Hello,

I run the automation team of a group that bottles soft drinks. Our 2-litre PET lines send filled, capped bottles along in single file, but the next packers take two rows. We need a diverter built over its own length of flat-top chain conveyor, which sends the bottles to one lane or the other. We will build it in our own workshop, ten a year, one for each line as we refit it.

The bottle is 106 mm long in the direction of travel, 90 mm wide and 308 mm high, with a 30 mm cap, and weighs 2.05 kg. The line runs at 120 a minute. Each lane gets lots of twelve or more, and the conveyor must not stop for a change. Bottles have to stay upright and unmarked.

The chain's top is 900 mm above the floor, as on its neighbours. One outgoing lane runs on in line with the incoming one; the other lies 150 mm beside it, centre to centre. There is room for 3.4 m along the line, 0.9 m across it and 2.0 m of height. It stands on a mezzanine, so please keep it under 400 kg without bottles.

It will work 4,000 hours a year indoors, at 5 to 40 °C, with sticky spills that are wiped off daily. You have 200 V three-phase, 24 V DC and air at 0.5 MPa. Our control cabinet stands beside the machine. We make the clear guard panels, so leave us places to hang them. Opening one, or losing power, must take the drive from every motion and leave nothing that moves under air pressure. We will do the risk assessment to ISO 12100 with you.

The workshop has saws, lathes, mills, welding and a paint booth. Local firms cast, mould, print, cut and fold sheet, grind and plate for us, and the usual dealers stock drives, pneumatics and conveyor parts.

Regards,
Head of automation

**Design reasoning**

**What 120 bottles a minute leaves us**

1. **Speed and spacing.** At 330 mm/s the bottles come 165 mm apart, with 59 mm clear between them. With its centre of gravity about 130 mm up, a bottle on its 70 mm wide foot tips sideways at 9.81 × 35/130 = 2.6 m/s² at most. A lot of twelve takes 6 s.

2. **Swing a guide; don't push bottles.** A pusher has 59/330 = 0.18 s to move a bottle 150 mm, which takes 4 × 0.15/0.18² = 18.5 m/s². The bottle falls. A long guide that swings its outlet moves several bottles at once, held at three heights, but needs a longer gap.

3. **Make the gap with a travelling clamp.** A fixed gate with 5 mm of give stops a bottle at 0.33²/(2 × 0.005) = 11 m/s², and 9.81 × 43/130 = 3.2 m/s² is enough to rock it, with no bottle close ahead to prop it, while standing jaws rub its sides. So a carriage runs up to chain speed, grips one bottle, stands until the bottle has fallen back 146 mm, runs up again and lets go. The bottles behind slip on the chain and make good the loss within three spacings.

**Carrying the carriage over the line**

4. **Gantry.** Four posts of 75 × 40 channel stand astride the conveyor, 1,000 mm apart inside. They are welded into two portals, joined by bolted ties and a 75 mm square top beam. Open channel and 3 mm tube keep the mass down.

5. **Two 30 mm shafts, held at their ends.** Profile rails would need a machined bed across the opening. The moving mass is taken as 60 kg, or a mean of 147 N on each of four bush blocks. At the end of the travel, one block stands 282 mm from one end of the 936 mm free span and the other 78 mm from the far end, and the shaft bends about 0.3 mm; a 20 mm shaft would bend five times as far. At 300 N a block, the 1,570 N bushes last about 50 × (1570/300)³ = 7,200 km. The duty is 2.4 million changes × 0.296 m = 710 km a year.

6. **Servo and toothed belt.** An air cylinder can't hold the chain's speed while the jaws close. Each ramp takes 12 mm, so 0.33²/(2 × 0.012) = 4.5 m/s² and 270 N; rotor and gearing add about 90 N. The 750 W servo gives 2.4 × 10 × 0.95/0.0382 = 597 N, rated 590 N. The peak is limited to 1,000 N for the 25 mm belt.

7. **End stops on the belt's line.** There is no brake. A carriage coasting at 1.2 m/s brings ½ × 60 × 1.2² = 43 J, and rotor and gearing an estimated 14 J. A 58 J buffer would have almost no reserve, and none if the servo still pulls: 1,000 N over its 15 mm stroke adds 15 J, and the mean force is 72/0.015 = 4.8 kN. The buffers fitted have a 25 mm stroke and are rated 147 J. They must take 43 + 14 + 25 = 82 J, and a fifth more, or 98 J, since mass and gearing are estimates. The mean force is 82/0.025 = 3.3 kN. The longer stroke costs travel, but 190 mm are left, and a change takes 148 mm each way.

**Holding a full bottle without marking it**

8. **Clamp.** Two cylinders of 25 mm bore pull the jaws in. At 0.2 MPa each gives (491 − 113) × 0.2 = 75.6 N, taken as 75 N. The pull acts 277 mm above the middle jaw rail, so a profile-rail block takes the 21 N m and the cylinders only pull. Open jaws stand 106 mm apart, 8 mm clear each side; the 15 mm stroke leaves 7 mm for hangers and bottle to give. Rubber faces the jaw rails.

**Reaching a lane 150 mm away**

9. **Guide.** The rails end 995 mm from the pivot, and 9° moves them 995 × sin 9° = 156 mm. Half that length would need 18° and deliver bottles twice as askew. Six 16 × 12 mm stainless rails hang from a tubular arm, 96 mm apart; their inlets are tapered so that bottles enter the swung guide. A roller on a track under the carriage carries the arm's outer weight, and two shock absorbers set the lanes.

10. **Swing force.** The cylinder acts 722 mm from the pivot and gives 59 N m pulling. Friction under five bottles, 5 N each at a mean of 0.54 m, takes about 14 N m. That leaves 45 N m for guide and bottles, an estimated 10 kg m², or 4.5 rad/s². At up to 35°/s the swing then takes about 0.36 s. The margin is thin. The swing is set for 0.38 s; even with touching bottles the gap lasts 146/330 = 0.44 s.

**A bed on which bottles can slide sideways**

11. **Conveyor.** Five strands of acetal chain run on HDPE strips between folded stainless sides. With 35 queued bottles (72 kg) and 25 kg of chain, at a friction of 0.25 both under the bottles and under the chain, the pull is 0.25 × (72 + 97) × 9.81 = 414 N, or 24 N m at the sprocket. The gear motor gives 55 N m. The outgoing lanes are 100 mm wide, with a 50 mm acetal divider hung from above so that its sides stay smooth. Flared fences straighten the bottles.

12. **Spills.** Guides and conveyor steelwork are stainless, the gantry is painted, and the shafts are chromed, with lip seals in their blocks.

**Making ten a year**

Ten sets pay for no moulds or dies.
- Frame and carriage: sawn S235 sections and laser-cut plates, welded. Shaft pads, block seats and the clamp rail's seat are faced after welding, so distortion doesn't reach the bearings.
- Tray, hangers, conveyor sides: laser-cut and folded 304. The sides come in three lengths, for a 1,250 mm press brake.
- Jaw bars and shaft supports: milled. Pins, axle and pivot housing: turned.
- Fixed fences and divider: acetal, sawn or cut; the flared fences are bent warm, and the fences' recesses and the divider's nose are milled.
- Bought: servo, reducer, belt, pulleys, bushes, cylinders, valves, buffers, sensors, chains, wheels, flange bearings and gear motor.

**Cables and air**

- A 14-link cable chain takes one electric cable and three air tubes to the carriage. Most other lines run under ties along beam, posts and front tie.
- Cabinet cables end at a connector box on the front left post.
- A dump valve ahead of the regulator empties the cylinders when the safety relay opens. Guard switches lie in series with the stop button.

**Assembly and service**

1. Build the conveyor on its legs.
2. Fit clamp, pivot, guide and shafts to the carriage on a bench.
3. Hoist portals and carriage into place; bolt up the front shaft and leave the rear supports' screws loose.
4. Fit ties and conveyor brackets, level and anchor; then tighten each rear support with the carriage run up to it.
5. Bolt on the beam with its drive; clamp and tension the belt.
6. Fit sensors, chain, valves and lines; set the rails to a bottle.

The idler slides in 26 mm, so an endless belt can be changed over the pulley flanges.

**Check against the brief**

- 120 a minute without stopping: met by calculation, as the gear motor's 60 rpm × 362 mm a turn gives 362 mm/s against 330; swing time to be tested.
- Lots of twelve: met. The gap needs about 3.2 s from clamping to the end of the swing, against 6 s.
- Upright and unmarked: to be tested. With the carriage at home, 225 mm of open chain lie between rail ends and divider. The bottles behind the held one also run up against it, at up to 330 mm/s. That may rock them. They can't fall forward, as the bottle ahead props them above their centre of gravity; to tip them back, the chain would need a friction of 43/130 = 0.33 under the foot. It is taken as 0.25 but may be higher with sticky spills, so the test must include these.
- Lanes: met, 150 mm apart; the straight one lies 2 mm off the incoming centre.
- Chain top 900 mm: met.
- Space: met, 3,017 × 810 × 1,775 mm against 3,400 × 900 × 2,000 mm, anchor lugs included.
- Under 400 kg: budgeted at 355 kg, the sum of the parts; to be weighed.
- 4,000 hours: bushes met; everything else that moves, above all cylinders and shock absorbers, to be tested.
- Temperature and spills: to be tested. The shafts have no bellows.
- Supplies: met; the air is regulated down to 0.2 MPa.
- Guard places: met at front and rear, eight standoffs. Each panel is to hinge on its upstream pair, so that the lock at its other edge holds it shut; the lock's key enters 927 mm above the floor. The portals' open ends have no places yet, though the guide's outlet works up to 198 mm beyond the posts; mounts must be added for an upstream end panel with an opening for the bottles, and for a downstream tunnel that reaches past the outlet even with the carriage on its buffer.
- Safe stop: to be tested and assessed to ISO 12100. The carriage may coast to its buffer. An open panel lets a hand in its way, only 40 mm behind the panel and so sooner than a brake could stop it. Both guard switches therefore lock their panels by a spring, even without power. The stop button cuts the drive, and a safety timer in the cabinet unlocks the panels only when the carriage stands; its longest coast and the emptying of the cylinders have to be timed to set this.
- Ten a year: met without moulds or dies; drilling jigs and bending forms are enough.

I also accept that the guide's width is fixed for this bottle. The upstream buffer's 3.3 kN acts 30 mm off its seat and so pulls at the front of its 50 mm holder with 3.3 × 30/50 = 2.0 kN. The drive tray's bare 3 mm web would bend there, so a 5 mm plate, (5/3)² = 2.8 times as strong, lies behind it under the reducer's screws; one full-speed stop must be tried on it, and one on the idler's slotted 5 mm plate, which takes as much from the downstream buffer.

Those stops, the timed coast and emptying, and the missing end mounts hold up the machine's release, for safety.

design.py (build123d, millimetres) builds the pieces and their assembly, and ends with product, the parts list, where each made piece names the folder of its shop programs. Its other words: bodies: what moves as one, the first standing still; joins: how the copies of a body hold; joints: a tree, each at 0 in the pose drawn; stops: copies that meet at the end of a range; loops: pins that close a linkage; couples: gears, screws, belts and cables; cables: drawn only; order: each copy with the way it comes from, and how far; show: about six seconds of the product at work; yearly: how many are made in a year; spec: the ratings, loads, sizes and flows of such a product; drives: what moves each axis; tools: tool points with their payload; unit: two parts of one bought reducer or screw. Part 1 of 5:

FILE: design.py
"""Two-lane diverter for 2-litre bottles, astride a flat-top chain conveyor.

A servo moves the carriage along the flow (X). The clamp under it holds one bottle back, and the long guide swings its outlet to the other lane.
"""
import math
from functools import cache

from build123d import *


X, Y, Z = Vector(1, 0, 0), Vector(0, 1, 0), Vector(0, 0, 1)
BOTH = (-1, 1)
PITCH = {3: 0.5, 4: 0.7, 5: 0.8, 6: 1, 8: 1.25, 10: 1.5, 12: 1.75, 16: 2, 20: 2.5}  # metric coarse threads
CLEAR = {3: 3.4, 4: 4.5, 5: 5.5, 6: 6.6, 8: 9, 10: 11, 12: 13.5, 20: 21}  # clearance holes
SUNK = {3: 6.72, 5: 11.2, 6: 13.44}  # countersinks for ISO 10642
CAP_T = 3  # plates that close the tubes' ends
STUD_HOLE = 8  # clears the collar of an M6 weld stud
LEAD_IN = 0.5  # chamfer of the long shafts' ends and of the bores that they enter
SEAT_STOCK = 2  # on the seats that are milled after welding

# ---- Frame
CHANNEL_W, CHANNEL_H, CHANNEL_T = 75, 40, 6
INNER_X = 500  # the posts' inner flanges
POST_X = INNER_X + CHANNEL_W / 2
OUTER_X = INNER_X + CHANNEL_W
WEB_Y = 295  # the backs of the posts' webs
SHAFT_Y = WEB_Y + CHANNEL_H / 2
POST_BASE, POST_TOP = 70, 1560
FOOT_PLATE, FOOT_Y = (85, 80, 16), 330
ANCHOR_OUT, ANCHOR_HOLE = 60, 12  # each foot is held to the floor by an M10 anchor once the machine is levelled
BRACKET_X, BRACKET_BOLT_X, BRACKET_H, BRACKET_BOLT_Z = (440, 497, 555), (456, 539), 80, 25  # ties each rear post to the conveyor's far side
BEAM_W, BEAM_T, BEAM_L = 75, 3, 1090
BEAM_TOP = POST_TOP + BEAM_W
LUG, LUG_X = (40, 35, 8), 522
TIE_Z, LOWER_CROSS_Z, TIE_PLATE, TIE_BOLT_Z = 514, 250, (CHANNEL_H, 150, 10), 57
STANDOFF_X, STANDOFF_Z, STANDOFF_D, STANDOFF_L, STANDOFF_STUD = 556, (955, 1513), 16, 96, 16
WEB_SCREW_X, WEB_SCREW_Z = 529, (1506, 1546)
CATCH, CATCH_X, CATCH_Y, CATCH_Z = (24, 16, 6), 528, -282, 958

# ---- Shafts and carriage
SHAFT_D, SHAFT_Z = 30, 1267
SHAFT_PAD = (8, CHANNEL_H, 94)
SUPPORT_X = INNER_X - SHAFT_PAD[0]
SUPPORT_FLANGE, SUPPORT_H, SUPPORT_HUB, SUPPORT_BOLT_Z, SUPPORT_EAR_R = 10, 24, 45, 33, 10
SUPPORT_SET_Z = 17
SHAFT_L = 2 * SUPPORT_X - 2
# The carriage works between the home switch and the downstream limit switch, which is set at 32 and slides on for the whole travel. Upstream the limit trips at -145.
TRAVEL, HOME = (-140, 50), -130
BUFFER_AT = (-148, 60)  # where it meets the end buffers; they bottom 6 before anything rigid meets
BLOCK_L, BLOCK_W, BLOCK_H, BLOCK_WING, BLOCK_SEAT, BLOCK_BOLTS, BLOCK_GRIP = 72, 78, 59.5, 49, 30, 58, 42  # housed ball bush, size 30
BLOCK_X = (-236, 340)
STRAP = (25, 84, 6)
DECK_Z = SHAFT_Z + BLOCK_SEAT + STRAP[2]  # the carriage's underside
TUBE_H, TUBE_T, SIDE_TUBE_W = 60, 3, 30
DECK_TOP, TUBE_Z = DECK_Z + TUBE_H, DECK_Z + TUBE_H / 2
SIDE_TUBE_X, FRONT_TUBE_X, REAR_TUBE_X = (-310, 394), (-382, 454), (-382, 394)
FRONT_TUBE_Y = -205
SIDE_TUBE_NOTCH, SIDE_CAP_H = (22, 20), 50  # open below, so that the ends pass over the supports' screws when a buffer gives
TUBE_SCREW_X = -157
CROSS_TUBE_L = (SHAFT_Y - SIDE_TUBE_W / 2 - FRONT_TUBE_Y - 1.5 * TUBE_H) / 2
REAR_TUBE_Y = FRONT_TUBE_Y + TUBE_H + CROSS_TUBE_L
STUB_L = SHAFT_Y - SIDE_TUBE_W / 2 + FRONT_TUBE_Y - TUBE_H / 2
CROSS_TUBE_X = (-160, 262)
VENT_D = 4
BED_X, BED_Y, BED_T = (-378, -194), (-215, REAR_TUBE_Y), 10  # plate for the clamp and the pivot
BED_Z = DECK_Z - BED_T

# ---- Belt drive
LANE_Y = -130  # the infeed lane; the beam and the pivot lie over it
TRAY_X, TRAY_L, TRAY_H, TRAY_T, TRAY_R, TRAY_TOP_W, TRAY_FOOT_W = -38, 640, 142, 3, 4, 75, 25
TRAY_PAD, TRAY_BOLT_X, TRAY_BOLT_Y = (50, BEAM_W, 6), 297, (-152, -126)
TRAY_TOP, TRAY_BACK = POST_TOP - TRAY_PAD[2], -97
TRAY_FACE = TRAY_BACK - TRAY_T
MOTOR_X, AXIS_Z = -254, 1490
BELT_PITCH, BELT_TEETH, BELT_W, BELT_BACK, BELT_LAND, BELT_Y = 8, 140, 25, 1.5, 0.7, -65  # HTD 8M belt
BELT_TOOTH = ((-2.9, 0), (-1.8, 2.6), (0, 3.4), (1.8, 2.6), (2.9, 0))  # along the belt, depth below the land
PULLEY_TEETH, PULLEY_W, PULLEY_FLANGE_D, PULLEY_FLANGE_T = 30, 33, 84, 2.5
PULLEY_R = PULLEY_TEETH * BELT_PITCH / (2 * math.pi)
CENTRES = (BELT_TEETH - PULLEY_TEETH) * BELT_PITCH / 2
IDLER_X = MOTOR_X + CENTRES
PULLEY_BACK = BELT_Y + PULLEY_W / 2
REDUCER_W, REDUCER_L, REDUCER_NECK, REDUCER_BOLTS, REDUCER_PILOT, REDUCER_SHAFT, REDUCER_RATIO = 120, 65, 50, 96, 60, 22, 10
MOTOR_W, MOTOR_L, MOTOR_FLANGE, MOTOR_PILOT, MOTOR_PCD, MOTOR_SHAFT = 80, 128, 8, 70, 90, 19  # 80 mm servo flange
MOTOR_Y = TRAY_FACE - REDUCER_L - REDUCER_NECK
MOTOR_BOLTS = MOTOR_PCD / math.sqrt(2)
BEARING_BORE, BEARING_D, BEARING_W, BEARING_INNER = 20, 42, 12, 27  # ball bearing 6004
SLIDE, SLIDE_GUIDE, IDLER_SLOT = (52, 35, 15), (100, 8, 6), (-36, 42)  # the idler comes in by 26, which lets the belt over both flanges
JACK_LUG, JACK_X, JACK_OUT, JACK_L = (8, 22, 85), 109, 10, 100
BEARING_SEAT, SLEEVE_D, END_WASHER = BEARING_D - 0.02, 25, (26, 5)  # the outer rings are pressed in, N7
AXLE_COLLAR, AXLE_SHOULDER, AXLE_STUD = (40, 7), 26, 44
SLOT_PLATE, SLOT_PLATE_DROP = (120, 144, 5), 15  # takes the idler's and the downstream buffer's loads off the thin web; the upstream buffer's plate has the same outline
AXLE_Y = TRAY_BACK + SLOT_PLATE[2]
BELT_POST_X, BELT_POST_H, BELT_PLATE, BELT_SCREWS, BELT_GRIP_T = 18, 40, (75, 50, 6), (56, 38), 12
COVER_T, COVER_X, COVER_DEEP, COVER_Z, COVER_SCREW_X, COVER_SCREW_Z = 1.5, (-335, 279), 66, (1432, 1551), (-298, -28, 242), 1578
BELT_PLATE_TOP = DECK_TOP + BELT_POST_H + BELT_PLATE[2]
RISER_H = round(AXIS_Z - PULLEY_R + BELT_LAND - BELT_PLATE_TOP, 1)
RISER_GROOVE = (BELT_W + 1, 2)  # nips the belt by 0.2 when the grip is down on the riser
# Two shock absorbers behind the web catch the belt riser, on the belt's line and so in line with the carriage's weight
BUFFER_D, BUFFER_PITCH, BUFFER_STROKE, BUFFER_BUTTON, BUFFER_BODY, BUFFER_NUT, BUFFER_Z = 27, 1.5, 25, (16, 8), 99, (36, 6), 1422
BUFFER_HOLDER, BUFFER_OUT, BUFFER_SET = (50, 48, 36), 30, 50  # the axis lies 30 off the holder's seat, the button 50 before its face; the belt slips on above it

# ---- Hangers and rails
BAR_T, BAR_R = 6, 9  # stainless flat and its bend radius
BAR_CHAMFER = BAR_R  # on the edges that it is hooked over
BOTTLE_L, BOTTLE_W, BOTTLE_H, NECK_D, BOTTLE_CAP = 106, 90, 308, 27, (30, 20)
GUIDE_GAP = BOTTLE_W + 6
RAIL_H, RAIL_T, RAIL_Z = 16, 12, (934, 991, 1073)
RAIL_SLOTS = ((-3, 7), (-19, 9), (-26, 0))  # each rail's slot, below and above its bolt
RAIL_X, RAIL_TAPER = (-218, 755), (45, 11)  # the inlet opens by 11 a side, more than the swing closes it
HANGER_X, HANGER_W, HANGER_FOOT, HANGER_HOOK, HANGER_TOP_BOLT, HANGER_SIDE_BOLT = (-140, 645), 40, 917, 44, 28, 31
YOKE_L, YOKE_H = GUIDE_GAP + 2 * RAIL_T, 40
CLIP_X, CLIP_Z, CLIP_REACH, CLIP_T = 10, (1097, 1231), 15, 1.6

# ---- Swinging guide
PIVOT_X, SWING = -240, 9
ARM_W, ARM_H, ARM_T, ARM_TOP, ARM_TAIL = 50, 30, 3, 1284, 25
ARM_Z = ARM_TOP - ARM_H / 2
HOUSING_D, HOUSING_H, HOUSING_PILOT, HOUSING_FLANGE, HOUSING_PCD, HOUSING_WAIST = 55, 86, (50, 7), (80, 10), 67, 37
HOUSING_Z = DECK_Z - HOUSING_PILOT[1]
PIN_COLLAR, PIN_STEP, PIN_SPIGOT = (32, 11), (26, 3), 28
PIVOT_CAP, PIVOT_CAP_BOSS = (HOUSING_D, 5), (26, 2)
PIVOT_BEARING_Z = (ARM_TOP + PIN_COLLAR[1] + PIN_STEP[1], HOUSING_Z + HOUSING_H - BEARING_W)
CYLINDER_X, CYLINDER_Y, CYLINDER_Z, CYLINDER_W, CYLINDER_BODY, CYLINDER_ROD = 482, -187, 1320, 32, (-28, 167), 10
CYLINDER_PORTS = (-21, 155)
ROD_END_Y = 45
ROD_LUG_W, ROD_LUG_T = 40, 10
EAR_W, EAR_T, EAR_REACH, EAR_LAP, TRUNNION_D = 24, 6, 15, 37, 10
TRACK_X, TRACK_W, TRACK_LEG, TRACK_BOLT_X, TRACK_BOLT_Y, TRACK_PAD = 375, 50, 45, 11, (-200, 52), (38, 24, 6)
TRACK_Z = DECK_Z - TRACK_PAD[2]
ROLLER_D, ROLLER_W, ROLLER_STUD, ROLLER_THREAD, ROLLER_PITCH = 22, 12, 23, 12, 1.25  # cam follower CF10
ROLLER_SPACER, ROLLER_LUG, ROLLER_LUG_X = (16, 12), (12, 30, 40), 341
ROLLER_Z = TRACK_Z + ROLLER_D / 2
ABSORBER_D, ABSORBER_REACH, ABSORBER_L, ABSORBER_TIP, ABSORBER_NUT = 14, 79, 102, 6, (19, 6)
# Each shock absorber stands square to the arm at its stop, so the track's far leg is folded askew by the swing.
STOP_WAYS = (-Y, Y.rotate(Axis.Z, SWING))
STOP_OUT = ARM_W / 2 + ABSORBER_REACH
TRACK_Y = (LANE_Y - STOP_OUT, LANE_Y + (TRACK_X - PIVOT_X) * math.tan(math.radians(SWING)) + STOP_OUT / math.cos(math.radians(SWING)))  # inner faces of the track's legs

# ---- Clamp
CLAMP_X, CLAMP_PITCH, CLAMP_HANGER_W, CLAMP_STROKE = -317, 84, 44, 15
# Each jaw's stroke ends 7 past the side of a centred bottle, so that it still squeezes when its hangers and the bottle have given
JAW_OUT, JAW_IN, CRANK_Z, JAW_FOOT = 124, 76, (1135, 1196), 920  # inner faces of a hanger from the lane's middle, above and below the crank
JAW_BAR, JAW_TOP, JAW_HOOK, JAW_BOLT_Z = (CLAMP_PITCH + CLAMP_HANGER_W, 25, 32), 1285, 24, 1268
JAW_RAIL_L, JAW_SPACER, FACING_T = 122, (30, 8, 26), 3
GUIDE_RAIL, GUIDE_RAIL_HOLES, GUIDE_BLOCK, GUIDE_BLOCK_HOLES, GUIDE_BLOCK_Y = (15, 160, 15), (-60, 0, 60), (34, 61.4, 28), 26, 48
GUIDE_RAIL_SINK, GUIDE_BLOCK_THREAD = 5.3, 5
JAW_TONGUE, JAW_TONGUE_R = (40, 100, BED_Z - GUIDE_BLOCK[2] - JAW_TOP + JAW_BAR[2]), 8
GUIDE_RAIL_X = CLAMP_X - (JAW_BAR[0] - JAW_TONGUE[0]) / 2
THRUSTER, THRUSTER_GAP, THRUSTER_ROD, THRUSTER_BORE = (40, 66, 40), 2, 12, 25  # air cylinder of 25 bore
THRUSTER_SCREWS, THRUSTER_PORT_Y, THRUSTER_PORT_X, THRUSTER_WINDOW = ((-14, 14), (10, 39)), 25, 11, (40, 15)

# ---- Cable chain and valves
LINK_PITCH, LINK_H, LINK_W, LINK_PLATE, LINK_PIN, LINK_BAR = 45, 36, 55, 3, 10, (13, 32)
LINK_HEADINGS = (180, 183, 184, 187, 208, 225, 251, 281, 316, 343, 360, 360, 360, 360)
LINK_BEND, LINK_SLACK = 38, 4  # how far a link bends, and gives the other way
CHAIN_X, CHAIN_Y, CHAIN_Z = 391, -222, 1635
CHAIN_END, CHAIN_END_T, CHAIN_SCREWS = (20, 58), 2, ((28, 50), (-12, 12))
SHELF_T, SHELF_X, CHAIN_POST_D, CHAIN_POST_Y = 6, (17, 61), 20, -219
CLAMP_VALVE, CLAMP_VALVE_X, CLAMP_VALVE_Y, CLAMP_VALVE_SCREWS, CLAMP_VALVE_GRIP = (88, 60, 45), 361, -220, 31, 26
VALVE_PAD, VALVE_PAD_X, VALVE_X, VALVE_BASE, VALVE_SCREW_Y = (230, 60, 10), 430, 439, (90, 56, 26), 22
VALVE_Z = BEAM_TOP + VALVE_PAD[2]
CANOPY, CANOPY_ROD_X, CANOPY_ROD_D, CANOPY_ROD_L = (270, 100, 5), 97, 14, 118
TIE_POST_Z, TIE_BEAM_X, TIE_BEAM_Y, TIE_SCREW = (866, 1085, 1400), (-415, -76, 60, 174), -150, 10
TIE_RIGHT_Z, TIE_REAR_Z, BUNDLE_Y = (600, 1465), 760, -313
TIE_LOW_X, TIE_LIP_X, TIE_LIP_IN = (-380, 0, 380), (820, 1090, 1360), 12.5  # behind the front tie and under the conveyor's far lip
PLUG_BOX, PLUG_BOX_Z, PLUG_BOX_SCREWS = (70, 50, 110), 390, 30
GROMMET, EARTH_X, EARTH_Z, EARTH_LUG_T = (68, 44, 5), -545, 490, 1
SPLICE_EARTH = 55
DUMP_VALVE, DUMP_VALVE_Z, DUMP_VALVE_SCREWS = (22, 35, 55), 270, (13, 23)
PORT_D, PORT_PITCH, PORT_L, PORT_Z = 13.16, 1.337, 8, (-10, 10)  # G1/4 inlet and exhaust, ISO 228

# ---- Sensors
SENSOR_ROD, SENSOR_ROD_L, SENSOR_Y, SENSOR_Z, SENSOR_BASE, SENSOR_BASE_BOLTS = 12, 343, -321, 1427, (5, 25, 55), 19
HOLDER, HOLDER_BELOW, HOLDER_SLIT, HOLDER_SCREW_Z, HOLDERS = (14, 25, 57), 38, 2.5, 13, ((-439, 1), (-403, -1), (-224, -1))
HOLDER_SQUARE = SENSOR_ROD + 0.04
ROD_TIE_X, ROD_LEADS_Y = (-478, -333), -304
FORK, FORK_SCREW_Y, FORK_SCREW_Z, FORK_BEAM_Y = (7, 26, 24), 7, -30, -4
FLAG_X, FLAG_W, FLAG_H, FLAG_BASE, FLAG_T, FLAG_SCREW_X, FLAG_SET = -275, 17, 24, (50, 16), 2, 16, 2
EYE_ROD_D, EYE_ROD_X, EYE_ROD_Y, EYE_ROD_Z, EYE_POST_X, EYE_POST_L, CROSS_STEP, EYE_X = 12, (424, 616), -378, 1187, 559, 88, 13, 476
EYE_LENS_X = -22  # the beam passes 10 upstream of the swung outlet hanger at the end of the travel
REFLECTOR_ROD_L, REFLECTOR_X, ROD_STUD, EYE_SCREW_X = 140, 468, STANDOFF_STUD, (-17, 1)
JUNCTION, JUNCTION_Z, JUNCTION_SCREWS, GUARD_SWITCH, GUARD_SWITCH_Z, GUARD_SCREWS, GUARD_KEY_Z = (37, 38, 75), 1105, 28, (35, 40, 146), 882, 60, 45
BOX_GRIP = 19  # under the heads of their screws
PANEL_BRACKET_Z, PANEL_SWITCH_X, PANEL_SWITCH_Z, PANEL_SCREW_X, SMALL_T = 1405, 481, 1423, (515, 545), 3
PANEL_SWITCH_Y, PANEL_PLUG = (-36, 23), (14, 42)
LOOKOUT_X, LOOKOUT_OUT, LOOKOUT_Z, LOOKOUT, LOOKOUT_SCREWS = (-17, 23), 38, 1031, (12, 22, 32), 12

# ---- Conveyor
CHAIN_TOP, CONVEYOR_Y, CONVEYOR_W = 900, -45, 460
SIDE_TOP, SIDE_H, SIDE_T, SIDE_R, SIDE_LIPS = 890, 166, 3, 4, (18, 16)  # the upper lip stands 2.7 off the outer chain
LIP_RELIEF = 10  # the lips end at the wheels' axes, where the slats come round through their level
SIDE_Z = SIDE_TOP - SIDE_H / 2
STRANDS, STRAND_PITCH, STRAND_W, SLAT_PITCH, SLAT_T, HINGE_W, HINGE_T, HINGE_GAP, PIN_DROP = 5, 85, 82.6, 38.1, 4, 42, 9.5, 16, 7.2  # flat-top chain 820, 3 1/4 inch
STRAND_Y = [(k - (STRANDS - 1) / 2) * STRAND_PITCH for k in range(STRANDS)]
SLATS, SPROCKET_TEETH, SPROCKET_TOOTH = 160, 19, 6  # the chain takes every second tooth
SPROCKET_FEED = SPROCKET_TEETH * SLAT_PITCH / 2  # chain a turn
LOOP_R = round(SLAT_PITCH / math.sin(2 * math.pi / SPROCKET_TEETH) / 2 + PIN_DROP)  # over the slats, on a pitch circle of 117.3
WHEEL_Z, WHEEL_R, RETURN_X = CHAIN_TOP - LOOP_R, LOOP_R - SLAT_T - HINGE_T, -1260
WHEEL_X = (RETURN_X, RETURN_X + round((SLATS * SLAT_PITCH - SPROCKET_FEED) / 2))
SEAMS_X = (WHEEL_X[0] - 75, -545, 545, WHEEL_X[1] + 75)  # three lengths for a 1250 brake, spliced behind the posts
SPLICE, SPLICE_BOLTS = (70, 130, 8), (36, 90)
STATION_X, STATION_Z, HALF_STATION_X = (-1138, -828, -328, 172, 672, 1082, 1490), (763, 812, 861), -790
SPACER_D, STRIP_SPACER_D, SPACER_THREAD, SPACER_L = 16, 20, 15, CONVEYOR_W - 2 * SIDE_T
RETURN_RISE, RETURN_RAMP = STATION_Z[0] + SPACER_D / 2 - WHEEL_Z + LOOP_R, 100  # the return run lies on the lowest spacers
# The bed: steel rails on edge, welded into slots of the top spacers, each capped by a grooved wear strip. The strips are pinned at the infeed only, so that they can grow
BED_RAIL, BED_RAIL_X, BED_SLOT = (3, 20), (-1170, 1540), (3.2, 2)
BED_RAIL_Z = STATION_Z[2] + STRIP_SPACER_D / 2 - BED_SLOT[1]
STRIP_W, STRIP_H, STRIP_OUT, STRIP_START, STRIP_RAMP, STRIP_PIN, STRIP_PIN_X = 16, 16, 30, -1200, 60, 3, -1155
STRIP_Z = CHAIN_TOP - SLAT_T - STRIP_H
STRIP_GROOVE = BED_RAIL_Z + BED_RAIL[1] - STRIP_Z
STRIP_Y = [y + s * STRIP_OUT for y in STRAND_Y for s in BOTH]
WHEEL_SHAFT_D, WHEEL_SHAFT_OUT, WHEEL_HOLE, KEY, LONG_KEY_L, MOTOR_KEY_L = 25, 270, 40, (8, 7, 4), 400, 50
GEARBOX, GEARBOX_OUT, GEARBOX_POSTS, GEARBOX_POST_D = (120, 80, 160), 50, (30, -82), 20
END_BAR_OUT, END_BAR_Z, END_GUARD_W, END_GUARD_LIP, END_GUARD_FLOOR, END_SCREW_Y = 62, 755, 450, (-13, 130), (-190, -22), (-201, -54, 54, 201)
END_BARS = [(x + s * END_BAR_OUT, END_BAR_Z) for x, s in zip(WHEEL_X, BOTH)]
LEG_STATIONS, LEG_BOLT_X = (STATION_X[0], STATION_X[4], STATION_X[6]), 25
LEGS_X = [x + math.copysign(LEG_BOLT_X, x) for x in LEG_STATIONS]
LEG_NUT_SPOTS = [(2 * leg - x, STATION_Z[0]) for leg, x in zip(LEGS_X, LEG_STATIONS)]
LEG_W, LEG_T, LEG_R, LEG_CRANK, LEG_LINE = 90, 4, 5, 31, (23, -24, -50, -197)
LEG_BEAM, LEG_BEAM_T, LEG_D, FOOT_BAR, FOOT_BAR_Y = 80, 2, 60, (60, 460, 16), 190
LEG_TOP = STATION_Z[0] + LEG_LINE[3]
FENCE_L = 695
FENCE_H, FENCE_T, FENCE_Z, FENCE_START, FENCE_BACK, FENCE_CLAMP, FENCE_LIP = 60, 10, 963, 122, (20, 6), (60, 12, 25), (10, 3)
FENCE_ROD_D, FENCE_ROD_L, LONG_FENCE_ROD_L = 12, 120, 290
LANE_W, OUTFEED_END, SHORT_BACK_X = BOTTLE_W + 10, 1600, (1050, 1590)  # both outfeed lanes hold the bottles in single file
LEAD_X, LEAD_FLARE, LEAD_Z, LEAD_TIP_Z, LEAD_R = (600, 960, OUTFEED_END), 80, (925, 985), (903, 968), 40
LEAD_ANGLE = math.degrees(math.atan(LEAD_FLARE / (LEAD_X[1] - LEAD_X[0])))
DIVIDER_X, DIVIDER_T, DIVIDER_Z, DIVIDER_NOSE, DIVIDER_HUNG = (850, OUTFEED_END), 50, (925, 1005), (4, 120), (1000, 1400)
DIVIDER_Y = LANE_Y - GUIDE_GAP / 2 + LANE_W + DIVIDER_T / 2
FAR_LANE_Y, FAR_FENCE_X, FAR_FLARE = DIVIDER_Y + DIVIDER_T / 2 + LANE_W, (790, 1040, OUTFEED_END), 40  # the flare straightens the bottles that the guide delivers askew
GALLOWS_BAR, GALLOWS_Z, GALLOWS_SCREW_X = (40, 30), (745, 1267), 10  # upright, arm and post that hold the divider from above
REGULATOR_X, REGULATOR_Y, REGULATOR_Z, REGULATOR_BOLTS = -671, -325, 813, ((-22, 55), (39, 55))
UNION_AT, UNION_WAY = Vector(-732, REGULATOR_Y, 706), Z.rotate(Axis.Y, -30)
BOTTLE_X = (977, 852, 686, 536, 386, 214, 22, -142, -322, -505, -664, -833)


# ---------------------------------------------------------------- features that many pieces share
def facing(point, way):
    """A place at point whose Z is way."""
    way = Vector(way)
    return Location(Plane(origin=point, x_dir=Y if abs(way.X) > 0.9 else X, z_dir=way))


def laid(origin, x_dir, z_dir):
    return Location(Plane(origin=origin, x_dir=x_dir, z_dir=z_dir))


def about(size, middle=0):
    return middle - size / 2, middle + size / 2


def cuboid(x, y, z, mode=Mode.ADD):
    """A block between two values on each axis."""
    with Locations((min(x), min(y), min(z))):
        Box(abs(x[1] - x[0]), abs(y[1] - y[0]), abs(z[1] - z[0]), align=Align.MIN, mode=mode)


def rounds(d, starts, way, length, mode=Mode.ADD):
    """A cylinder from each start."""
    with Locations(*[facing(p, way) for p in starts]):
        Cylinder(d / 2, length, align=(Align.CENTER, Align.CENTER, Align.MIN), mode=mode)


def holes(d, starts, way, depth):
    rounds(d, starts, way, depth, Mode.SUBTRACT)


def blind_threads(d, starts, way, depth):
    """Tapped holes; the core hole goes two pitches deeper and ends in the drill's point."""
    core, deep = round(d - PITCH[d] + 0.01, 1), depth + 2 * PITCH[d]
    holes(d, starts, way, depth)
    holes(core, starts, way, deep)
    with Locations(*[facing(Vector(p) + Vector(way) * deep, way) for p in starts]):
        Cone(core / 2, 0, 0.3 * core, align=(Align.CENTER, Align.CENTER, Align.MIN), mode=Mode.SUBTRACT)


def lead_ins(d, mouths, way):
    """Chamfers the mouths of bores that run along way."""
    with Locations(*[facing(p, way) for p in mouths]):
        Cone(d / 2 + LEAD_IN, d / 2 - LEAD_IN, 2 * LEAD_IN, align=(Align.CENTER, Align.CENTER, Align.MIN), mode=Mode.SUBTRACT)


def grid(wide, high):
    return [(a * wide / 2, b * high / 2) for a in BOTH for b in BOTH]


def box_section(w, h, wall):
    with BuildSketch() as section:
        RectangleRounded(w, h, 2 * wall)
        RectangleRounded(w - 2 * wall, h - 2 * wall, wall, mode=Mode.SUBTRACT)
    return section.sketch


def channel_section():
    """Its back lies on the X axis, the flanges point to +Y."""
    with BuildSketch() as section:
        Rectangle(CHANNEL_W, CHANNEL_H, align=(Align.CENTER, Align.MIN))
        with Locations((0, CHANNEL_T)):
            Rectangle(CHANNEL_W - 2 * CHANNEL_T, CHANNEL_H, align=(Align.CENTER, Align.MIN), mode=Mode.SUBTRACT)
    return section.sketch


def folded_section(line, thickness, radius):
    """Sheet whose middle runs through these corners, bent at this inside radius."""
    with BuildSketch() as section:
        with BuildLine():
            FilletPolyline(*line, radius=radius + thickness / 2)
        trace(line_width=thickness)
    return section.sketch


def outline(corners):
    with BuildSketch() as face:
        with BuildLine():
            Polyline(*corners, close=True)
        make_face()
    return face.sketch


def plate(size, drilled=(), corner=0):
    """A flat plate on z = 0 with holes (d, x, y)."""
    with BuildPart() as piece:
        with BuildSketch() as blank:
            Rectangle(size[0], size[1])
            if corner:
                fillet(blank.vertices(), corner)
            for d, x, y in drilled:
                with Locations((x, y)):
                    Circle(d / 2, mode=Mode.SUBTRACT)
        extrude(amount=size[2])
    return piece.part


def turned(profile):
    """A round piece about Z from its (diameter, z) corners."""
    with BuildPart() as piece:
        revolve(Plane.XZ * outline([(d / 2, z) for d, z in profile]), Axis.Z)
    return piece.part


def ring(bore, d, length):
    return turned([(bore, 0), (d, 0), (d, length), (bore, length)])


def long_shaft(d, low, high):
    return turned([(0, low), (d - 2 * LEAD_IN, low), (d, low + LEAD_IN), (d, high - LEAD_IN), (d - 2 * LEAD_IN, high), (0, high)])


def hexagon(flats, start, way, length):
    extrude(Plane(facing(start, way)) * Face(Wire.make_polygon([Vector(flats / math.sqrt(3), 0).rotate(Axis.Z, 60 * k) for k in range(6)])), amount=length, dir=way)


# ---------------------------------------------------------------- frame
def post(sx, sy):
    """Origin: the middle of the web's back, at the lower end. sx, sy: the corner of the frame that it stands at."""
    def web(d, spots):
        holes(d, [(sx * (x - POST_X), 0, z - POST_BASE) for x, z in spots], Y * sy, CHANNEL_T)

    def flange(side, d, spots):
        holes(d, [(side * sx * CHANNEL_W / 2, sy * (abs(y) - WEB_Y), z - POST_BASE) for y, z in spots], X * -side * sx, CHANNEL_T)

    inner, outer = -1, 1
    with BuildPart() as piece:
        extrude(Rot(0, 0, 90 - 90 * sy) * channel_section(), amount=POST_TOP - POST_BASE)
        web(8, [(STANDOFF_X, STANDOFF_Z[0])])
        web(CLEAR[8], [(STANDOFF_X, STANDOFF_Z[1])])  # a weld nut lies behind it, inside the portal tube
        web(CLEAR[10], [(POST_X, LOWER_CROSS_Z + s * TIE_BOLT_Z) for s in BOTH])
        flange(inner, CLEAR[10], [(SHAFT_Y, TIE_Z + s * TIE_BOLT_Z) for s in BOTH])
        flange(inner, CLEAR[8], [(SHAFT_Y, SHAFT_Z + s * SUPPORT_BOLT_Z) for s in BOTH])
        if sy < 0:
            web(4, [(WEB_SCREW_X, z) for z in WEB_SCREW_Z])
        else:
            web(CLEAR[8], [(BRACKET_BOLT_X[1], SIDE_Z + s * BRACKET_BOLT_Z) for s in BOTH])
        if sx > 0:
            flange(outer, 4, [(SHAFT_Y, GUARD_SWITCH_Z + s * GUARD_SCREWS) for s in BOTH])
        if (sx, sy) == (-1, -1):
            flange(inner, 6, [(SENSOR_Y, SENSOR_Z + s * SENSOR_BASE_BOLTS) for s in BOTH])
            flange(outer, 3, [(BUNDLE_Y, z + TIE_SCREW) for z in TIE_POST_Z])
            flange(outer, 4, [(SHAFT_Y, DUMP_VALVE_Z + s * DUMP_VALVE_SCREWS[1]) for s in BOTH])
            web(5, [(-EARTH_X, EARTH_Z)])
            web(CLEAR[5], [(POST_X, PLUG_BOX_Z + s * PLUG_BOX_SCREWS) for s in BOTH])
        if (sx, sy) == (1, -1):
            web(8, [(EYE_POST_X, EYE_ROD_Z - CROSS_STEP)])
            flange(inner, 3, [(SHAFT_Y, CATCH_Z)])
            flange(outer, 3, [(BUNDLE_Y, z + TIE_SCREW) for z in TIE_RIGHT_Z])
            flange(outer, 4, [(SHAFT_Y, JUNCTION_Z + s * JUNCTION_SCREWS) for s in BOTH])
        if (sx, sy) == (1, 1):
            flange(inner, 8, [(SHAFT_Y, EYE_ROD_Z)])
            flange(outer, 3, [(BUNDLE_Y, TIE_REAR_Z + TIE_SCREW)])
    return piece.part


def make_front_left_post():
    return post(-1, -1)


def make_front_right_post():
    return post(1, -1)


def make_rear_left_post():
    return post(-1, 1)


def make_rear_right_post():
    return post(1, 1)


def portal_tube(sx):
    with BuildPart() as piece:
        extrude(Plane.XZ * box_section(BEAM_W, BEAM_W, BEAM_T), amount=WEB_Y, both=True)
        holes(3, [(sx * (CATCH_X - POST_X), CATCH_Y, BEAM_W / 2)], -Z, BEAM_T)
    return piece.part


def make_left_portal_tube():
    return portal_tube(-1)


def make_right_portal_tube():
    return portal_tube(1)


def make_foot_plate():
    return plate(FOOT_PLATE, [(16, 0, 0)])


def make_shaft_pad():
    """Both pads of a portal are faced and tapped in one set-up after welding."""
    return plate((SHAFT_PAD[1], SHAFT_PAD[2], SHAFT_PAD[0]), [(8, 0, s * SUPPORT_BOLT_Z) for s in BOTH])


def make_frame_bracket():
    """Origin: on the conveyor's far side, abreast of the frame's middle."""
    gap = WEB_Y - CONVEYOR_Y - CONVEYOR_W / 2
    (start, web, end), near, far = BRACKET_X, BAR_T / 2, gap - BAR_T / 2
    with BuildPart() as piece:
        extrude(folded_section([(start, near), (web, near), (web, far), (end, far)], BAR_T, BAR_R), amount=BRACKET_H / 2, both=True)
        holes(CLEAR[8], [(x, y, s * BRACKET_BOLT_Z) for x, y in zip(BRACKET_BOLT_X, (0, gap - BAR_T)) for s in BOTH], Y, BAR_T)
    return piece.part


def tie(reach, mounts=()):
    with BuildPart() as piece:
        extrude(channel_section(), amount=reach - TIE_PLATE[2], both=True)
        if mounts:
            holes(3, [(0, 0, x + TIE_SCREW) for x in mounts], Y, CHANNEL_T)
    return piece.part


def make_tie():
    return tie(INNER_X, TIE_LOW_X)


def make_lower_cross_member():
    return tie(WEB_Y)


def make_tie_plate():
    return plate(TIE_PLATE, [(CLEAR[10], 0, s * TIE_BOLT_Z) for s in BOTH])


def make_beam():
    with BuildPart() as piece:
        extrude(Plane.YZ * box_section(BEAM_W, BEAM_W, BEAM_T), amount=BEAM_L / 2 - CAP_T, both=True)
        holes(3, [(x + TIE_SCREW, TIE_BEAM_Y - LANE_Y, BEAM_W / 2) for x in TIE_BEAM_X], -Z, BEAM_T)
        holes(CLEAR[6], [(TRAY_X + s * TRAY_BOLT_X, y - LANE_Y, -BEAM_W / 2) for s in BOTH for y in TRAY_BOLT_Y], Z, BEAM_T)
    return piece.part


def make_beam_cap():
    return plate((BEAM_W - 2, BEAM_W - 2, CAP_T), corner=2 * BEAM_T - 1)


def make_beam_lug():
    return plate(LUG, [(CLEAR[10], 0, 0)])  # the hole clears the stud's weld


def make_tray_pad():
    return plate(TRAY_PAD, [(6, 0, y - LANE_Y) for y in TRAY_BOLT_Y])


def make_valve_pad():
    return plate(VALVE_PAD, [(8, s * CANOPY_ROD_X, 0) for s in BOTH] + [(4, VALVE_X - VALVE_PAD_X, s * VALVE_SCREW_Y) for s in BOTH], 3)


def shelf(back):
    """Seat of a cable chain's end bracket; origin under the chain's pivot."""
    with BuildPart() as piece:
        cuboid(SHELF_X, (-LINK_W / 2 - 3, back), (0, SHELF_T))
        holes(5, [(x, y, 0) for x in CHAIN_SCREWS[0] for y in CHAIN_SCREWS[1]], Z, SHELF_T)
    return piece.part


def make_beam_shelf():
    return shelf(LANE_Y - BEAM_W / 2 - CHAIN_Y)


def make_carriage_shelf():
    return shelf(LINK_W / 2 + 3)


def stud_rod(d, length, stud, tapped=0, depth=0):
    """A round rod on z = 0 with an M8 stud below it, and a tapped hole in its free end, by which a locked screw runs it home."""
    with BuildPart() as piece:
        add(turned([(0, -stud), (6.4, -stud), (8, 0.8 - stud), (8, -2), (6.2, -2), (6.2, 0), (d, 0), (d, length - 0.5), (d - 1, length), (0, length)]))
        if tapped:
            blind_threads(tapped, [(0, 0, length)], -Z, depth)
    return piece.part


def make_standoff():
    return stud_rod(STANDOFF_D, STANDOFF_L, STANDOFF_STUD, 8, 23)


def make_canopy_rod():
    return stud_rod(CANOPY_ROD_D, CANOPY_ROD_L, VALVE_PAD[2] - 0.5, 6, 14)


def make_canopy():
    return plate(CANOPY, [(CLEAR[6], s * CANOPY_ROD_X, 0) for s in BOTH], 5)


def make_shaft():
    return long_shaft(SHAFT_D, *about(SHAFT_L))


def make_shaft_support():
    """The flange stands on z = 0, its bolts lie along X."""
    with BuildPart() as piece:
        with BuildSketch():
            with BuildLine():
                lean = math.degrees(math.acos((SUPPORT_HUB / 2 - SUPPORT_EAR_R) / SUPPORT_BOLT_Z))
                hub = CenterArc((0, 0), SUPPORT_HUB / 2, lean, 180 - 2 * lean)
                ear = CenterArc((SUPPORT_BOLT_Z, 0), SUPPORT_EAR_R, -lean, 2 * lean)
                flank = Line(ear @ 1, hub @ 0)
                mirror([ear, flank], Plane.YZ)
                mirror([hub, flank, flank.mirror(Plane.YZ)], Plane.XZ)
            make_face()
        extrude(amount=SUPPORT_FLANGE)
        rounds(SUPPORT_HUB, [(0, 0, 0)], Z, SUPPORT_H)
        holes(SHAFT_D + 0.02, [(0, 0, 0)], Z, SUPPORT_H)
        lead_ins(SHAFT_D + 0.02, [(0, 0, SUPPORT_H)], -Z)
        holes(CLEAR[8], [(s * SUPPORT_BOLT_Z, 0, 0) for s in BOTH], Z, SUPPORT_FLANGE)
        holes(6, [(0, SUPPORT_HUB / 2, SUPPORT_SET_Z)], -Y, SUPPORT_HUB / 2)
    return piece.part


# ---------------------------------------------------------------- carriage
def carriage_tube(width, span, top=(), bottom=()):
    """A tube along X about the origin's height, with holes (d, x, y) in its top and bottom walls."""
    with BuildPart() as piece:
        extrude(Plane.YZ.offset(span[0]) * box_section(width, TUBE_H, TUBE_T), amount=span[1] - span[0])
        for side, spots in ((1, top), (-1, bottom)):
            for d, x, y in spots:
                holes(d, [(x, y, side * TUBE_H / 2)], Z * -side, TUBE_T)
    return piece.part


def side_tube(top=()):
    wide, long = SIDE_TUBE_NOTCH
    with BuildPart() as piece:
        add(carriage_tube(SIDE_TUBE_W, SIDE_TUBE_X, top))
        with BuildSketch(Plane.XY.offset(-TUBE_H / 2)):
            with Locations(*[(x, 0) for x in SIDE_TUBE_X]):
                SlotOverall(2 * long, wide)
        extrude(amount=2 * TUBE_T, mode=Mode.SUBTRACT)
    return piece.part


def make_front_side_tube():
    return side_tube([(3, FLAG_X + s * FLAG_SCREW_X, FLAG_SCREW_Y + SHAFT_Y) for s in BOTH] + [(6, TUBE_SCREW_X, 0)])


def make_rear_side_tube():
    return side_tube()


def make_front_long_tube():
    return carriage_tube(TUBE_H, FRONT_TUBE_X, [(3, CLAMP_VALVE_X + s * CLAMP_VALVE_SCREWS, 0) for s in BOTH],
                         [(CLEAR[6], TRACK_X + s * TRACK_BOLT_X, TRACK_BOLT_Y[0] - FRONT_TUBE_Y) for s in BOTH])


def make_rear_long_tube():
    return carriage_tube(TUBE_H, REAR_TUBE_X, bottom=[(CLEAR[6], TRACK_X + s * TRACK_BOLT_X, TRACK_BOLT_Y[1] - REAR_TUBE_Y) for s in BOTH])


def make_cross_tube():
    return carriage_tube(TUBE_H, about(CROSS_TUBE_L), bottom=[(VENT_D, 0, 0)])


def make_stub_tube():
    return carriage_tube(TUBE_H, about(STUB_L), bottom=[(VENT_D, 0, 0)])


def make_side_tube_cap():
    return plate((SIDE_TUBE_W - 1, SIDE_CAP_H, CAP_T), corner=2 * TUBE_T - 0.5)


def make_long_tube_cap():
    return plate((TUBE_H - 1, TUBE_H - 1, CAP_T), corner=2 * TUBE_T - 0.5)


def make_block_strap():
    """All eight straps and the bed plate are faced in one set-up after welding, and the straps are drilled in it."""
    return plate(STRAP, [(CLEAR[6], 0, s * BLOCK_BOLTS / 2) for s in BOTH])


def make_bed_plate(thick=BED_T):
    """Origin: under the pivot."""
    with BuildPart() as piece:
        with BuildSketch():
            with Locations((BED_X[0] - PIVOT_X, BED_Y[0] - LANE_Y)):
                Rectangle(BED_X[1] - BED_X[0], BED_Y[1] - BED_Y[0], align=Align.MIN)
            Circle(HOUSING_PILOT[0] / 2 + 0.25, mode=Mode.SUBTRACT)
            with PolarLocations(HOUSING_PCD / 2, 4, 45):
                Circle(3, mode=Mode.SUBTRACT)
            with Locations(*[(CLAMP_X - PIVOT_X, s * THRUSTER_PORT_Y) for s in BOTH]):
                SlotOverall(*THRUSTER_WINDOW, mode=Mode.SUBTRACT)
            with Locations(*[(CLAMP_X - PIVOT_X + x, s * y) for s in BOTH for x in THRUSTER_SCREWS[0] for y in THRUSTER_SCREWS[1]]):
                Circle(CLEAR[5] / 2, mode=Mode.SUBTRACT)
            with Locations(*[(GUIDE_RAIL_X - PIVOT_X, y) for y in GUIDE_RAIL_HOLES]):
                Circle(2, mode=Mode.SUBTRACT)
        extrude(amount=thick)
    return piece.part


def make_belt_post():
    with BuildPart() as piece:
        extrude(box_section(TUBE_H, SIDE_TUBE_W, TUBE_T), amount=BELT_POST_H)
    return piece.part


def make_belt_plate():
    return plate(BELT_PLATE, [(6, x, y) for x, y in grid(*BELT_SCREWS)] + [(CLEAR[6], 0, 0)], 2)


def make_belt_riser():
    with BuildPart() as piece:
        add(plate((*BELT_PLATE[:2], RISER_H), [(CLEAR[6], x, y) for x, y in grid(*BELT_SCREWS)]))
        cuboid(about(BELT_PLATE[0]), about(RISER_GROOVE[0]), (RISER_H - RISER_GROOVE[1], RISER_H), Mode.SUBTRACT)
    return piece.part


def make_chain_post():
    with BuildPart() as piece:
        rounds(CHAIN_POST_D, [(0, 0, 0)], Z, LOW_SHELF_Z - DECK_TOP)
    return piece.part


def ear(lap):
    """Lug for a trunnion of the swing cylinder; origin at its hole."""
    with BuildPart() as piece:
        cuboid((FRONT_TUBE_X[1] + CAP_T - lap - CYLINDER_X, EAR_REACH), about(EAR_W), (0, EAR_T))
        fillet(piece.edges().filter_by(Axis.Z).group_by(Axis.X)[-1], 6)
        holes(TRUNNION_D + 0.3, [(0, 0, 0)], Z, EAR_T)
    return piece.part


def make_upper_ear():
    return ear(0)


def make_lower_ear():
    return ear(EAR_LAP)


def make_track_pad():
    return plate(TRACK_PAD, [(6, s * TRACK_BOLT_X, 0) for s in BOTH])


def make_roller_track():
    """The roller runs on its back; its legs hold the shock absorbers. Origin: on its top, at y = 0 of the frame."""
    mid, half = BAR_T / 2, TRACK_W / 2
    with BuildSketch(Plane.YZ) as leg:
        add(folded_section([(-2 * BAR_R, -mid), (mid, -mid), (mid, -TRACK_LEG)], BAR_T, BAR_R))
        with Locations((-BAR_R, 0)):
            Rectangle(TRACK_LEG, TRACK_LEG, align=(Align.MIN, Align.MAX), mode=Mode.INTERSECT)
    with BuildPart() as piece:
        roots = []
        for y, way in zip(TRACK_Y, STOP_WAYS):
            across = way.cross(Z)
            fold = Vector(0, y) - Y * BAR_R / way.Y  # where the bend begins
            roots.append([fold + across * s * half / abs(way.Y) for s in BOTH])
            extrude(laid(fold + way * BAR_R, across, Z) * leg.sketch, amount=half / abs(way.Y), both=True)
        extrude(outline([*roots[0], *roots[1]]), amount=BAR_T, dir=-Z)
        holes(CLEAR[6], [(s * TRACK_BOLT_X, y, 0) for s in BOTH for y in TRACK_BOLT_Y], -Z, BAR_T)
        for y, way in zip(TRACK_Y, STOP_WAYS):
            holes(ABSORBER_D + 0.5, [(0, y, ARM_Z - TRACK_Z)], way, BAR_T)
    return piece.part


FLAG_SCREW_Y = SENSOR_Y + FORK_BEAM_Y + 14


def make_flag():
    """Origin: under the blade."""
    middle = FLAG_SCREW_Y - SENSOR_Y - FORK_BEAM_Y
    with BuildPart() as piece:
        extrude(Plane.YZ * folded_section([(0, FLAG_H), (0, FLAG_T / 2), (middle, FLAG_T / 2)], FLAG_T, FLAG_T), amount=FLAG_W / 2, both=True)
        cuboid(about(FLAG_BASE[0]), about(FLAG_BASE[1], middle), (0, FLAG_T))
        with BuildSketch():
            with Locations(*[(s * FLAG_SCREW_X, middle) for s in BOTH]):
                SlotCenterToCenter(2 * FLAG_SET, CLEAR[3], rotation=90)  # to centre the blade in the forks
        extrude(amount=FLAG_T, mode=Mode.SUBTRACT)
    return piece.part

# ---------------------------------------------------------------- belt drive
def make_tray():
    """Origin: the back of the web, at the pulleys' height, in the tray's middle."""
    top, foot, web = TRAY_TOP - AXIS_Z - TRAY_T / 2, TRAY_TOP - TRAY_H - AXIS_Z + TRAY_T / 2, -TRAY_T / 2
    motor = MOTOR_X - TRAY_X
    with BuildPart() as piece:
        extrude(Plane.YZ * folded_section([(-TRAY_TOP_W, top), (web, top), (web, foot), (-TRAY_FOOT_W, foot)], TRAY_T, TRAY_R), amount=TRAY_L / 2, both=True)
        holes(REDUCER_PILOT + 0.3, [(motor, 0, 0)], -Y, TRAY_T)
        holes(CLEAR[8], [(motor + x, 0, z) for x, z in grid(REDUCER_BOLTS, REDUCER_BOLTS)], -Y, TRAY_T)
        holes(CLEAR[6], [(s * TRAY_BOLT_X, y - TRAY_BACK, TRAY_TOP - AXIS_Z) for s in BOTH for y in TRAY_BOLT_Y], -Z, TRAY_T)
        with BuildSketch(Plane.XZ):
            with Locations((IDLER_X - TRAY_X + sum(IDLER_SLOT) / 2, 0)):
                RectangleRounded(IDLER_SLOT[1] - IDLER_SLOT[0], CLEAR[20], 3)
        extrude(amount=TRAY_T, mode=Mode.SUBTRACT)
    return piece.part


def make_slot_plate():
    with BuildPart() as piece:
        with BuildSketch():
            with Locations((0, SLOT_PLATE_DROP)):
                RectangleRounded(*SLOT_PLATE[:2], 5)
            RectangleRounded(IDLER_SLOT[1] - IDLER_SLOT[0], CLEAR[20], 3, mode=Mode.SUBTRACT)
        extrude(amount=SLOT_PLATE[2])
    return piece.part


def make_buffer_plate():
    """Backs the web under the upstream buffer; the reducer's screws go through it."""
    with BuildPart() as piece:
        with BuildSketch():
            with Locations((0, SLOT_PLATE_DROP)):
                RectangleRounded(*SLOT_PLATE[:2], 5)
            Circle(REDUCER_PILOT / 2 + 0.15, mode=Mode.SUBTRACT)
            with Locations(*grid(REDUCER_BOLTS, REDUCER_BOLTS)):
                Circle(CLEAR[8] / 2, mode=Mode.SUBTRACT)
        extrude(amount=SLOT_PLATE[2])
    return piece.part


def make_buffer_holder():
    """Origin: on the buffer's axis, at the face that its nut bears on; the seat lies toward -Y."""
    long, deep, high = BUFFER_HOLDER
    with BuildPart() as piece:
        cuboid(about(high), (-BUFFER_OUT, deep - BUFFER_OUT), (0, long))
        holes(BUFFER_D, [(0, 0, 0)], Z, long)
    return piece.part


def make_belt_cover():
    """Hangs behind the belt, open below for the belt post. Origin: on the beam's rear face, at its studs' height."""
    (left, right), (low, top), mid, relief = COVER_X, [z - COVER_SCREW_Z for z in COVER_Z], COVER_T / 2, 4 * COVER_T
    with BuildPart() as piece:
        hood = folded_section([(mid, 10), (mid, top), (COVER_DEEP, top), (COVER_DEEP, low)], COVER_T, COVER_T)
        extrude(Plane.YZ.offset(left + relief) * hood, amount=right - left - 2 * relief, dir=X)
        ends = folded_section([(left, 0), (left, COVER_DEEP), (right, COVER_DEEP), (right, 0)], COVER_T, COVER_T)
        extrude(Pos(0, 0, low) * ends, amount=top - low - relief, dir=Z)
        holes(STUD_HOLE, [(x, 0, 0) for x in COVER_SCREW_X], Y, COVER_T)
    return piece.part


def make_tray_rib():
    """X runs out from the web, Y up from the lower flange; its corners clear the tray's bends."""
    high, clip = TRAY_H - 2 * TRAY_T, TRAY_R
    with BuildPart() as piece:
        extrude(outline([(clip, 0), (TRAY_FOOT_W - TRAY_T, 0), (TRAY_TOP_W - TRAY_T, high), (clip, high), (0, high - clip), (0, clip)]), amount=TRAY_T, dir=Z)
    return piece.part


def make_jack_lug():
    thick, deep, high = JACK_LUG
    with BuildPart() as piece:
        extrude(outline([(TRAY_R, 0), (deep, 0), (deep, high), (0, high), (0, TRAY_R)]), amount=thick, dir=Z)
        holes(8, [(JACK_OUT, AXIS_Z - (TRAY_TOP - TRAY_H + TRAY_T), 0)], Z, thick)
    return piece.part


def make_slide_guide():
    return plate(SLIDE_GUIDE)


def make_idler_slide():
    return plate(SLIDE, [(CLEAR[20], 0, 0)])


def make_idler_axle():
    """Its collar bears on the slot plate at z = 0."""
    d, collar, seat, end = BEARING_BORE, AXLE_COLLAR[1], PULLEY_BACK - PULLEY_W - AXLE_Y, PULLEY_BACK - AXLE_Y - 0.5
    with BuildPart() as piece:
        add(turned([(0, -AXLE_STUD), (16, -AXLE_STUD), (20, 2 - AXLE_STUD), (20, -4), (16.4, -4), (16.4, 0), (AXLE_COLLAR[0], 0), (AXLE_COLLAR[0], collar), (AXLE_SHOULDER, collar),
                    (AXLE_SHOULDER, seat), (d, seat), (d, end - 0.5), (d - 1, end), (0, end)]))
        blind_threads(8, [(0, 0, end)], -Z, 19)
    return piece.part


def make_end_washer():
    return ring(CLEAR[8], *END_WASHER)


def make_idler_sleeve():
    return ring(BEARING_BORE + 0.2, SLEEVE_D, PULLEY_W - 2 * BEARING_W)


# ---------------------------------------------------------------- swinging guide
def make_pivot_housing():
    (pilot, step), (flange, thick), low = HOUSING_PILOT, HOUSING_FLANGE, PIVOT_BEARING_Z[0] + BEARING_W - HOUSING_Z
    top, high = HOUSING_H, HOUSING_H - BEARING_W
    with BuildPart() as piece:
        add(turned([(BEARING_D + 1, 0), (pilot - 1, 0), (pilot, 0.5), (pilot, step), (flange, step), (flange, step + thick), (HOUSING_D, step + thick), (HOUSING_D, top - 0.5), (HOUSING_D - 1, top),
                    (BEARING_D + 1, top), (BEARING_SEAT, top - 0.5), (BEARING_SEAT, high), (HOUSING_WAIST, high), (HOUSING_WAIST, low), (BEARING_SEAT, low), (BEARING_SEAT, 0.5)]))
        with PolarLocations(HOUSING_PCD / 2, 4, 45):
            Cylinder(CLEAR[6] / 2, 2 * (step + thick), mode=Mode.SUBTRACT)
    return piece.part


def make_pivot_pin():
    """Its collar stands on the arm at z = 0."""
    d, (collar, high), seat, top = BEARING_BORE, PIN_COLLAR, PIN_COLLAR[1] + PIN_STEP[1], HOUSING_Z + HOUSING_H - ARM_TOP - 0.5
    with BuildPart() as piece:
        add(turned([(0, -PIN_SPIGOT), (d - 1, -PIN_SPIGOT), (d - 0.02, 0.5 - PIN_SPIGOT), (d - 0.02, 0), (collar, 0), (collar, high), (PIN_STEP[0], high), (PIN_STEP[0], seat), (d, seat),
                    (d, top - 0.5), (d - 1, top), (0, top)]))
        blind_threads(8, [(0, 0, top)], -Z, 19)
        blind_threads(8, [(0, 0, -PIN_SPIGOT)], Z, 19)
    return piece.part


def make_pivot_sleeve():
    return ring(BEARING_BORE + 0.2, SLEEVE_D, PIVOT_BEARING_Z[1] - PIVOT_BEARING_Z[0] - BEARING_W)


def make_pivot_cap():
    (boss, step), (d, thick) = PIVOT_CAP_BOSS, PIVOT_CAP
    return turned([(CLEAR[8], 0), (boss, 0), (boss, step), (d, step), (d, step + thick - 0.5), (d - 1, step + thick), (CLEAR[8], step + thick)])


def make_arm_head():
    """Origin: on the pivot's axis, at the arm's middle height."""
    with BuildPart() as piece:
        cuboid((-ARM_TAIL, HANGER_X[0] - HANGER_W / 2 - PIVOT_X), about(ARM_W), about(ARM_H))
        holes(BEARING_BORE, [(0, 0, ARM_H / 2)], -Z, ARM_H)
    return piece.part


def make_arm_tube():
    with BuildPart() as piece:
        extrude(Plane.YZ * box_section(ARM_W, ARM_H, ARM_T), amount=(HANGER_X[1] - HANGER_X[0] - HANGER_W) / 2, both=True)
        holes(VENT_D, [(0, 0, -ARM_H / 2)], Z, ARM_T)
    return piece.part


def make_yoke():
    """A cross bar of the arm; a hanger is hooked over each end. Its top lies on z = 0."""
    with BuildPart() as piece:
        cuboid(about(HANGER_W), about(YOKE_L), (-YOKE_H, 0))
        chamfer(piece.edges().filter_by(Axis.X).group_by(Axis.Z)[-1], BAR_CHAMFER)
        for s in BOTH:
            blind_threads(8, [(0, s * (YOKE_L / 2 - HANGER_TOP_BOLT), 0)], -Z, 13)
            blind_threads(8, [(0, s * YOKE_L / 2, -HANGER_SIDE_BOLT)], Y * -s, 13)
    return piece.part


def make_roller_lug():
    return plate((ROLLER_LUG[1], ROLLER_LUG[2], ROLLER_LUG[0]), [(10, 0, ROLLER_Z - ARM_TOP - ROLLER_LUG[2] / 2)])


def make_roller_spacer():
    return ring(10.2, *ROLLER_SPACER)


def make_rod_lug():
    """Origin: at the rod end's bolt."""
    with BuildPart() as piece:
        cuboid(about(ROD_LUG_W), (LANE_Y - ARM_W / 2 + 2 * ARM_T - ROD_END_Y, ROD_LUG_W / 2), (0, ROD_LUG_T))
        fillet(piece.edges().filter_by(Axis.Z).group_by(Axis.Y)[-1], 15)
        holes(10, [(0, 0, 0)], Z, ROD_LUG_T)
    return piece.part


def make_rod_end_spacer():
    high = CYLINDER_Z - ROD_END_B / 2 - ARM_TOP - ROD_LUG_T
    return turned([(10.2, 0), (20, 0), (20, high - 4), (13, high - 3), (13, high), (10.2, high)])


def rail_slots(y, top):
    """Cuts the three slots of a hanger whose inner face lies at y and whose origin is at the height top."""
    for z, (low, high) in zip(RAIL_Z, RAIL_SLOTS):
        with BuildSketch() as slot:
            SlotCenterToCenter(high - low, CLEAR[8], rotation=90)
        extrude(Plane.XZ.offset(-y) * Pos(0, z + (low + high) / 2 - top) * slot.sketch, amount=BAR_T, mode=Mode.SUBTRACT)


def hanger(clips=()):
    """Origin: the inside corner of its hook."""
    with BuildPart() as piece:
        line = [(HANGER_HOOK, BAR_T / 2), (-BAR_T / 2, BAR_T / 2), (-BAR_T / 2, HANGER_FOOT - ARM_TOP)]
        extrude(Plane.YZ * folded_section(line, BAR_T, BAR_R), amount=HANGER_W / 2, both=True)
        holes(CLEAR[8], [(0, HANGER_TOP_BOLT, 0)], Z, BAR_T)
        holes(CLEAR[8], [(0, 0, -HANGER_SIDE_BOLT)], -Y, BAR_T)
        rail_slots(0, ARM_TOP)
        if clips:
            holes(4, [(CLIP_X, 0, z - ARM_TOP) for z in clips], -Y, BAR_T)
    return piece.part


def make_guide_hanger():
    return hanger()


def make_outlet_hanger():
    return hanger(CLIP_Z)


def make_long_rail():
    """The bottles slide on its +Y face, which is tapered at the inlet."""
    (inlet, outlet), (long, deep), half = RAIL_X, RAIL_TAPER, RAIL_T / 2
    with BuildPart() as piece:
        extrude(outline([(inlet, -half), (outlet, -half), (outlet, half), (inlet + long, half), (inlet, half - deep)]), amount=RAIL_H / 2, both=True)
        holes(8, [(x, -half, 0) for x in HANGER_X], Y, RAIL_T)
    return piece.part


def make_lookout_bracket():
    """Carries the photocell on the outlet hanger. Origin: on the hanger's outer face,"""
    line = [(LOOKOUT_X[0], -SMALL_T / 2), (LOOKOUT_X[1] - SMALL_T / 2, -SMALL_T / 2), (LOOKOUT_X[1] - SMALL_T / 2, -LOOKOUT_OUT)]
    low, high = RAIL_Z[1] - LOOKOUT_Z, RAIL_Z[2] - LOOKOUT_Z
    with BuildPart() as piece:
        extrude(Pos(0, 0, low - 12) * folded_section(line, SMALL_T, SMALL_T + 1), amount=high - low + 24, dir=Z)
        holes(CLEAR[8], [(0, 0, z) for z in (low, high)], -Y, SMALL_T)
        holes(3, [(LOOKOUT_X[1], 8 - LOOKOUT_OUT, s * LOOKOUT_SCREWS) for s in BOTH], -X, SMALL_T)
    return piece.part


# ---------------------------------------------------------------- clamp
def jaw_bar(s):
    """Origin: the edge that the hangers are hooked over. The cylinder lies toward +Y; the tongue, at the end s, goes under the guide block."""
    (long, thick, high), (wide, reach, flat) = JAW_BAR, JAW_TONGUE
    root = s * (long / 2 - wide)
    with BuildPart() as piece:
        with BuildSketch(Plane.XY.offset(-high)) as plan:
            add(outline([(-s * long / 2, 0), (s * long / 2, 0), (s * long / 2, reach), (root, reach), (root, thick), (-s * long / 2, thick)]))
            fillet(plan.vertices().sort_by_distance((root, thick, 0))[0], JAW_TONGUE_R)
        extrude(amount=flat, dir=Z)
        cuboid(about(long), (0, thick), (-high, 0))
        chamfer(piece.edges().filter_by(Axis.X).group_by(Axis.Z)[-1].sort_by(Axis.Y)[0], BAR_CHAMFER)
        blind_threads(8, [(k * CLAMP_PITCH / 2, 0, JAW_BOLT_Z - JAW_TOP) for k in BOTH], Y, 16)
        holes(CLEAR[6], [(0, 0, JAW_BOLT_Z - JAW_TOP)], Y, thick)
        holes(CLEAR[4], [(root + s * wide / 2 + x, JAW_OUT - GUIDE_BLOCK_Y + y, -high) for x, y in grid(GUIDE_BLOCK_HOLES, GUIDE_BLOCK_HOLES)], Z, flat)
    return piece.part
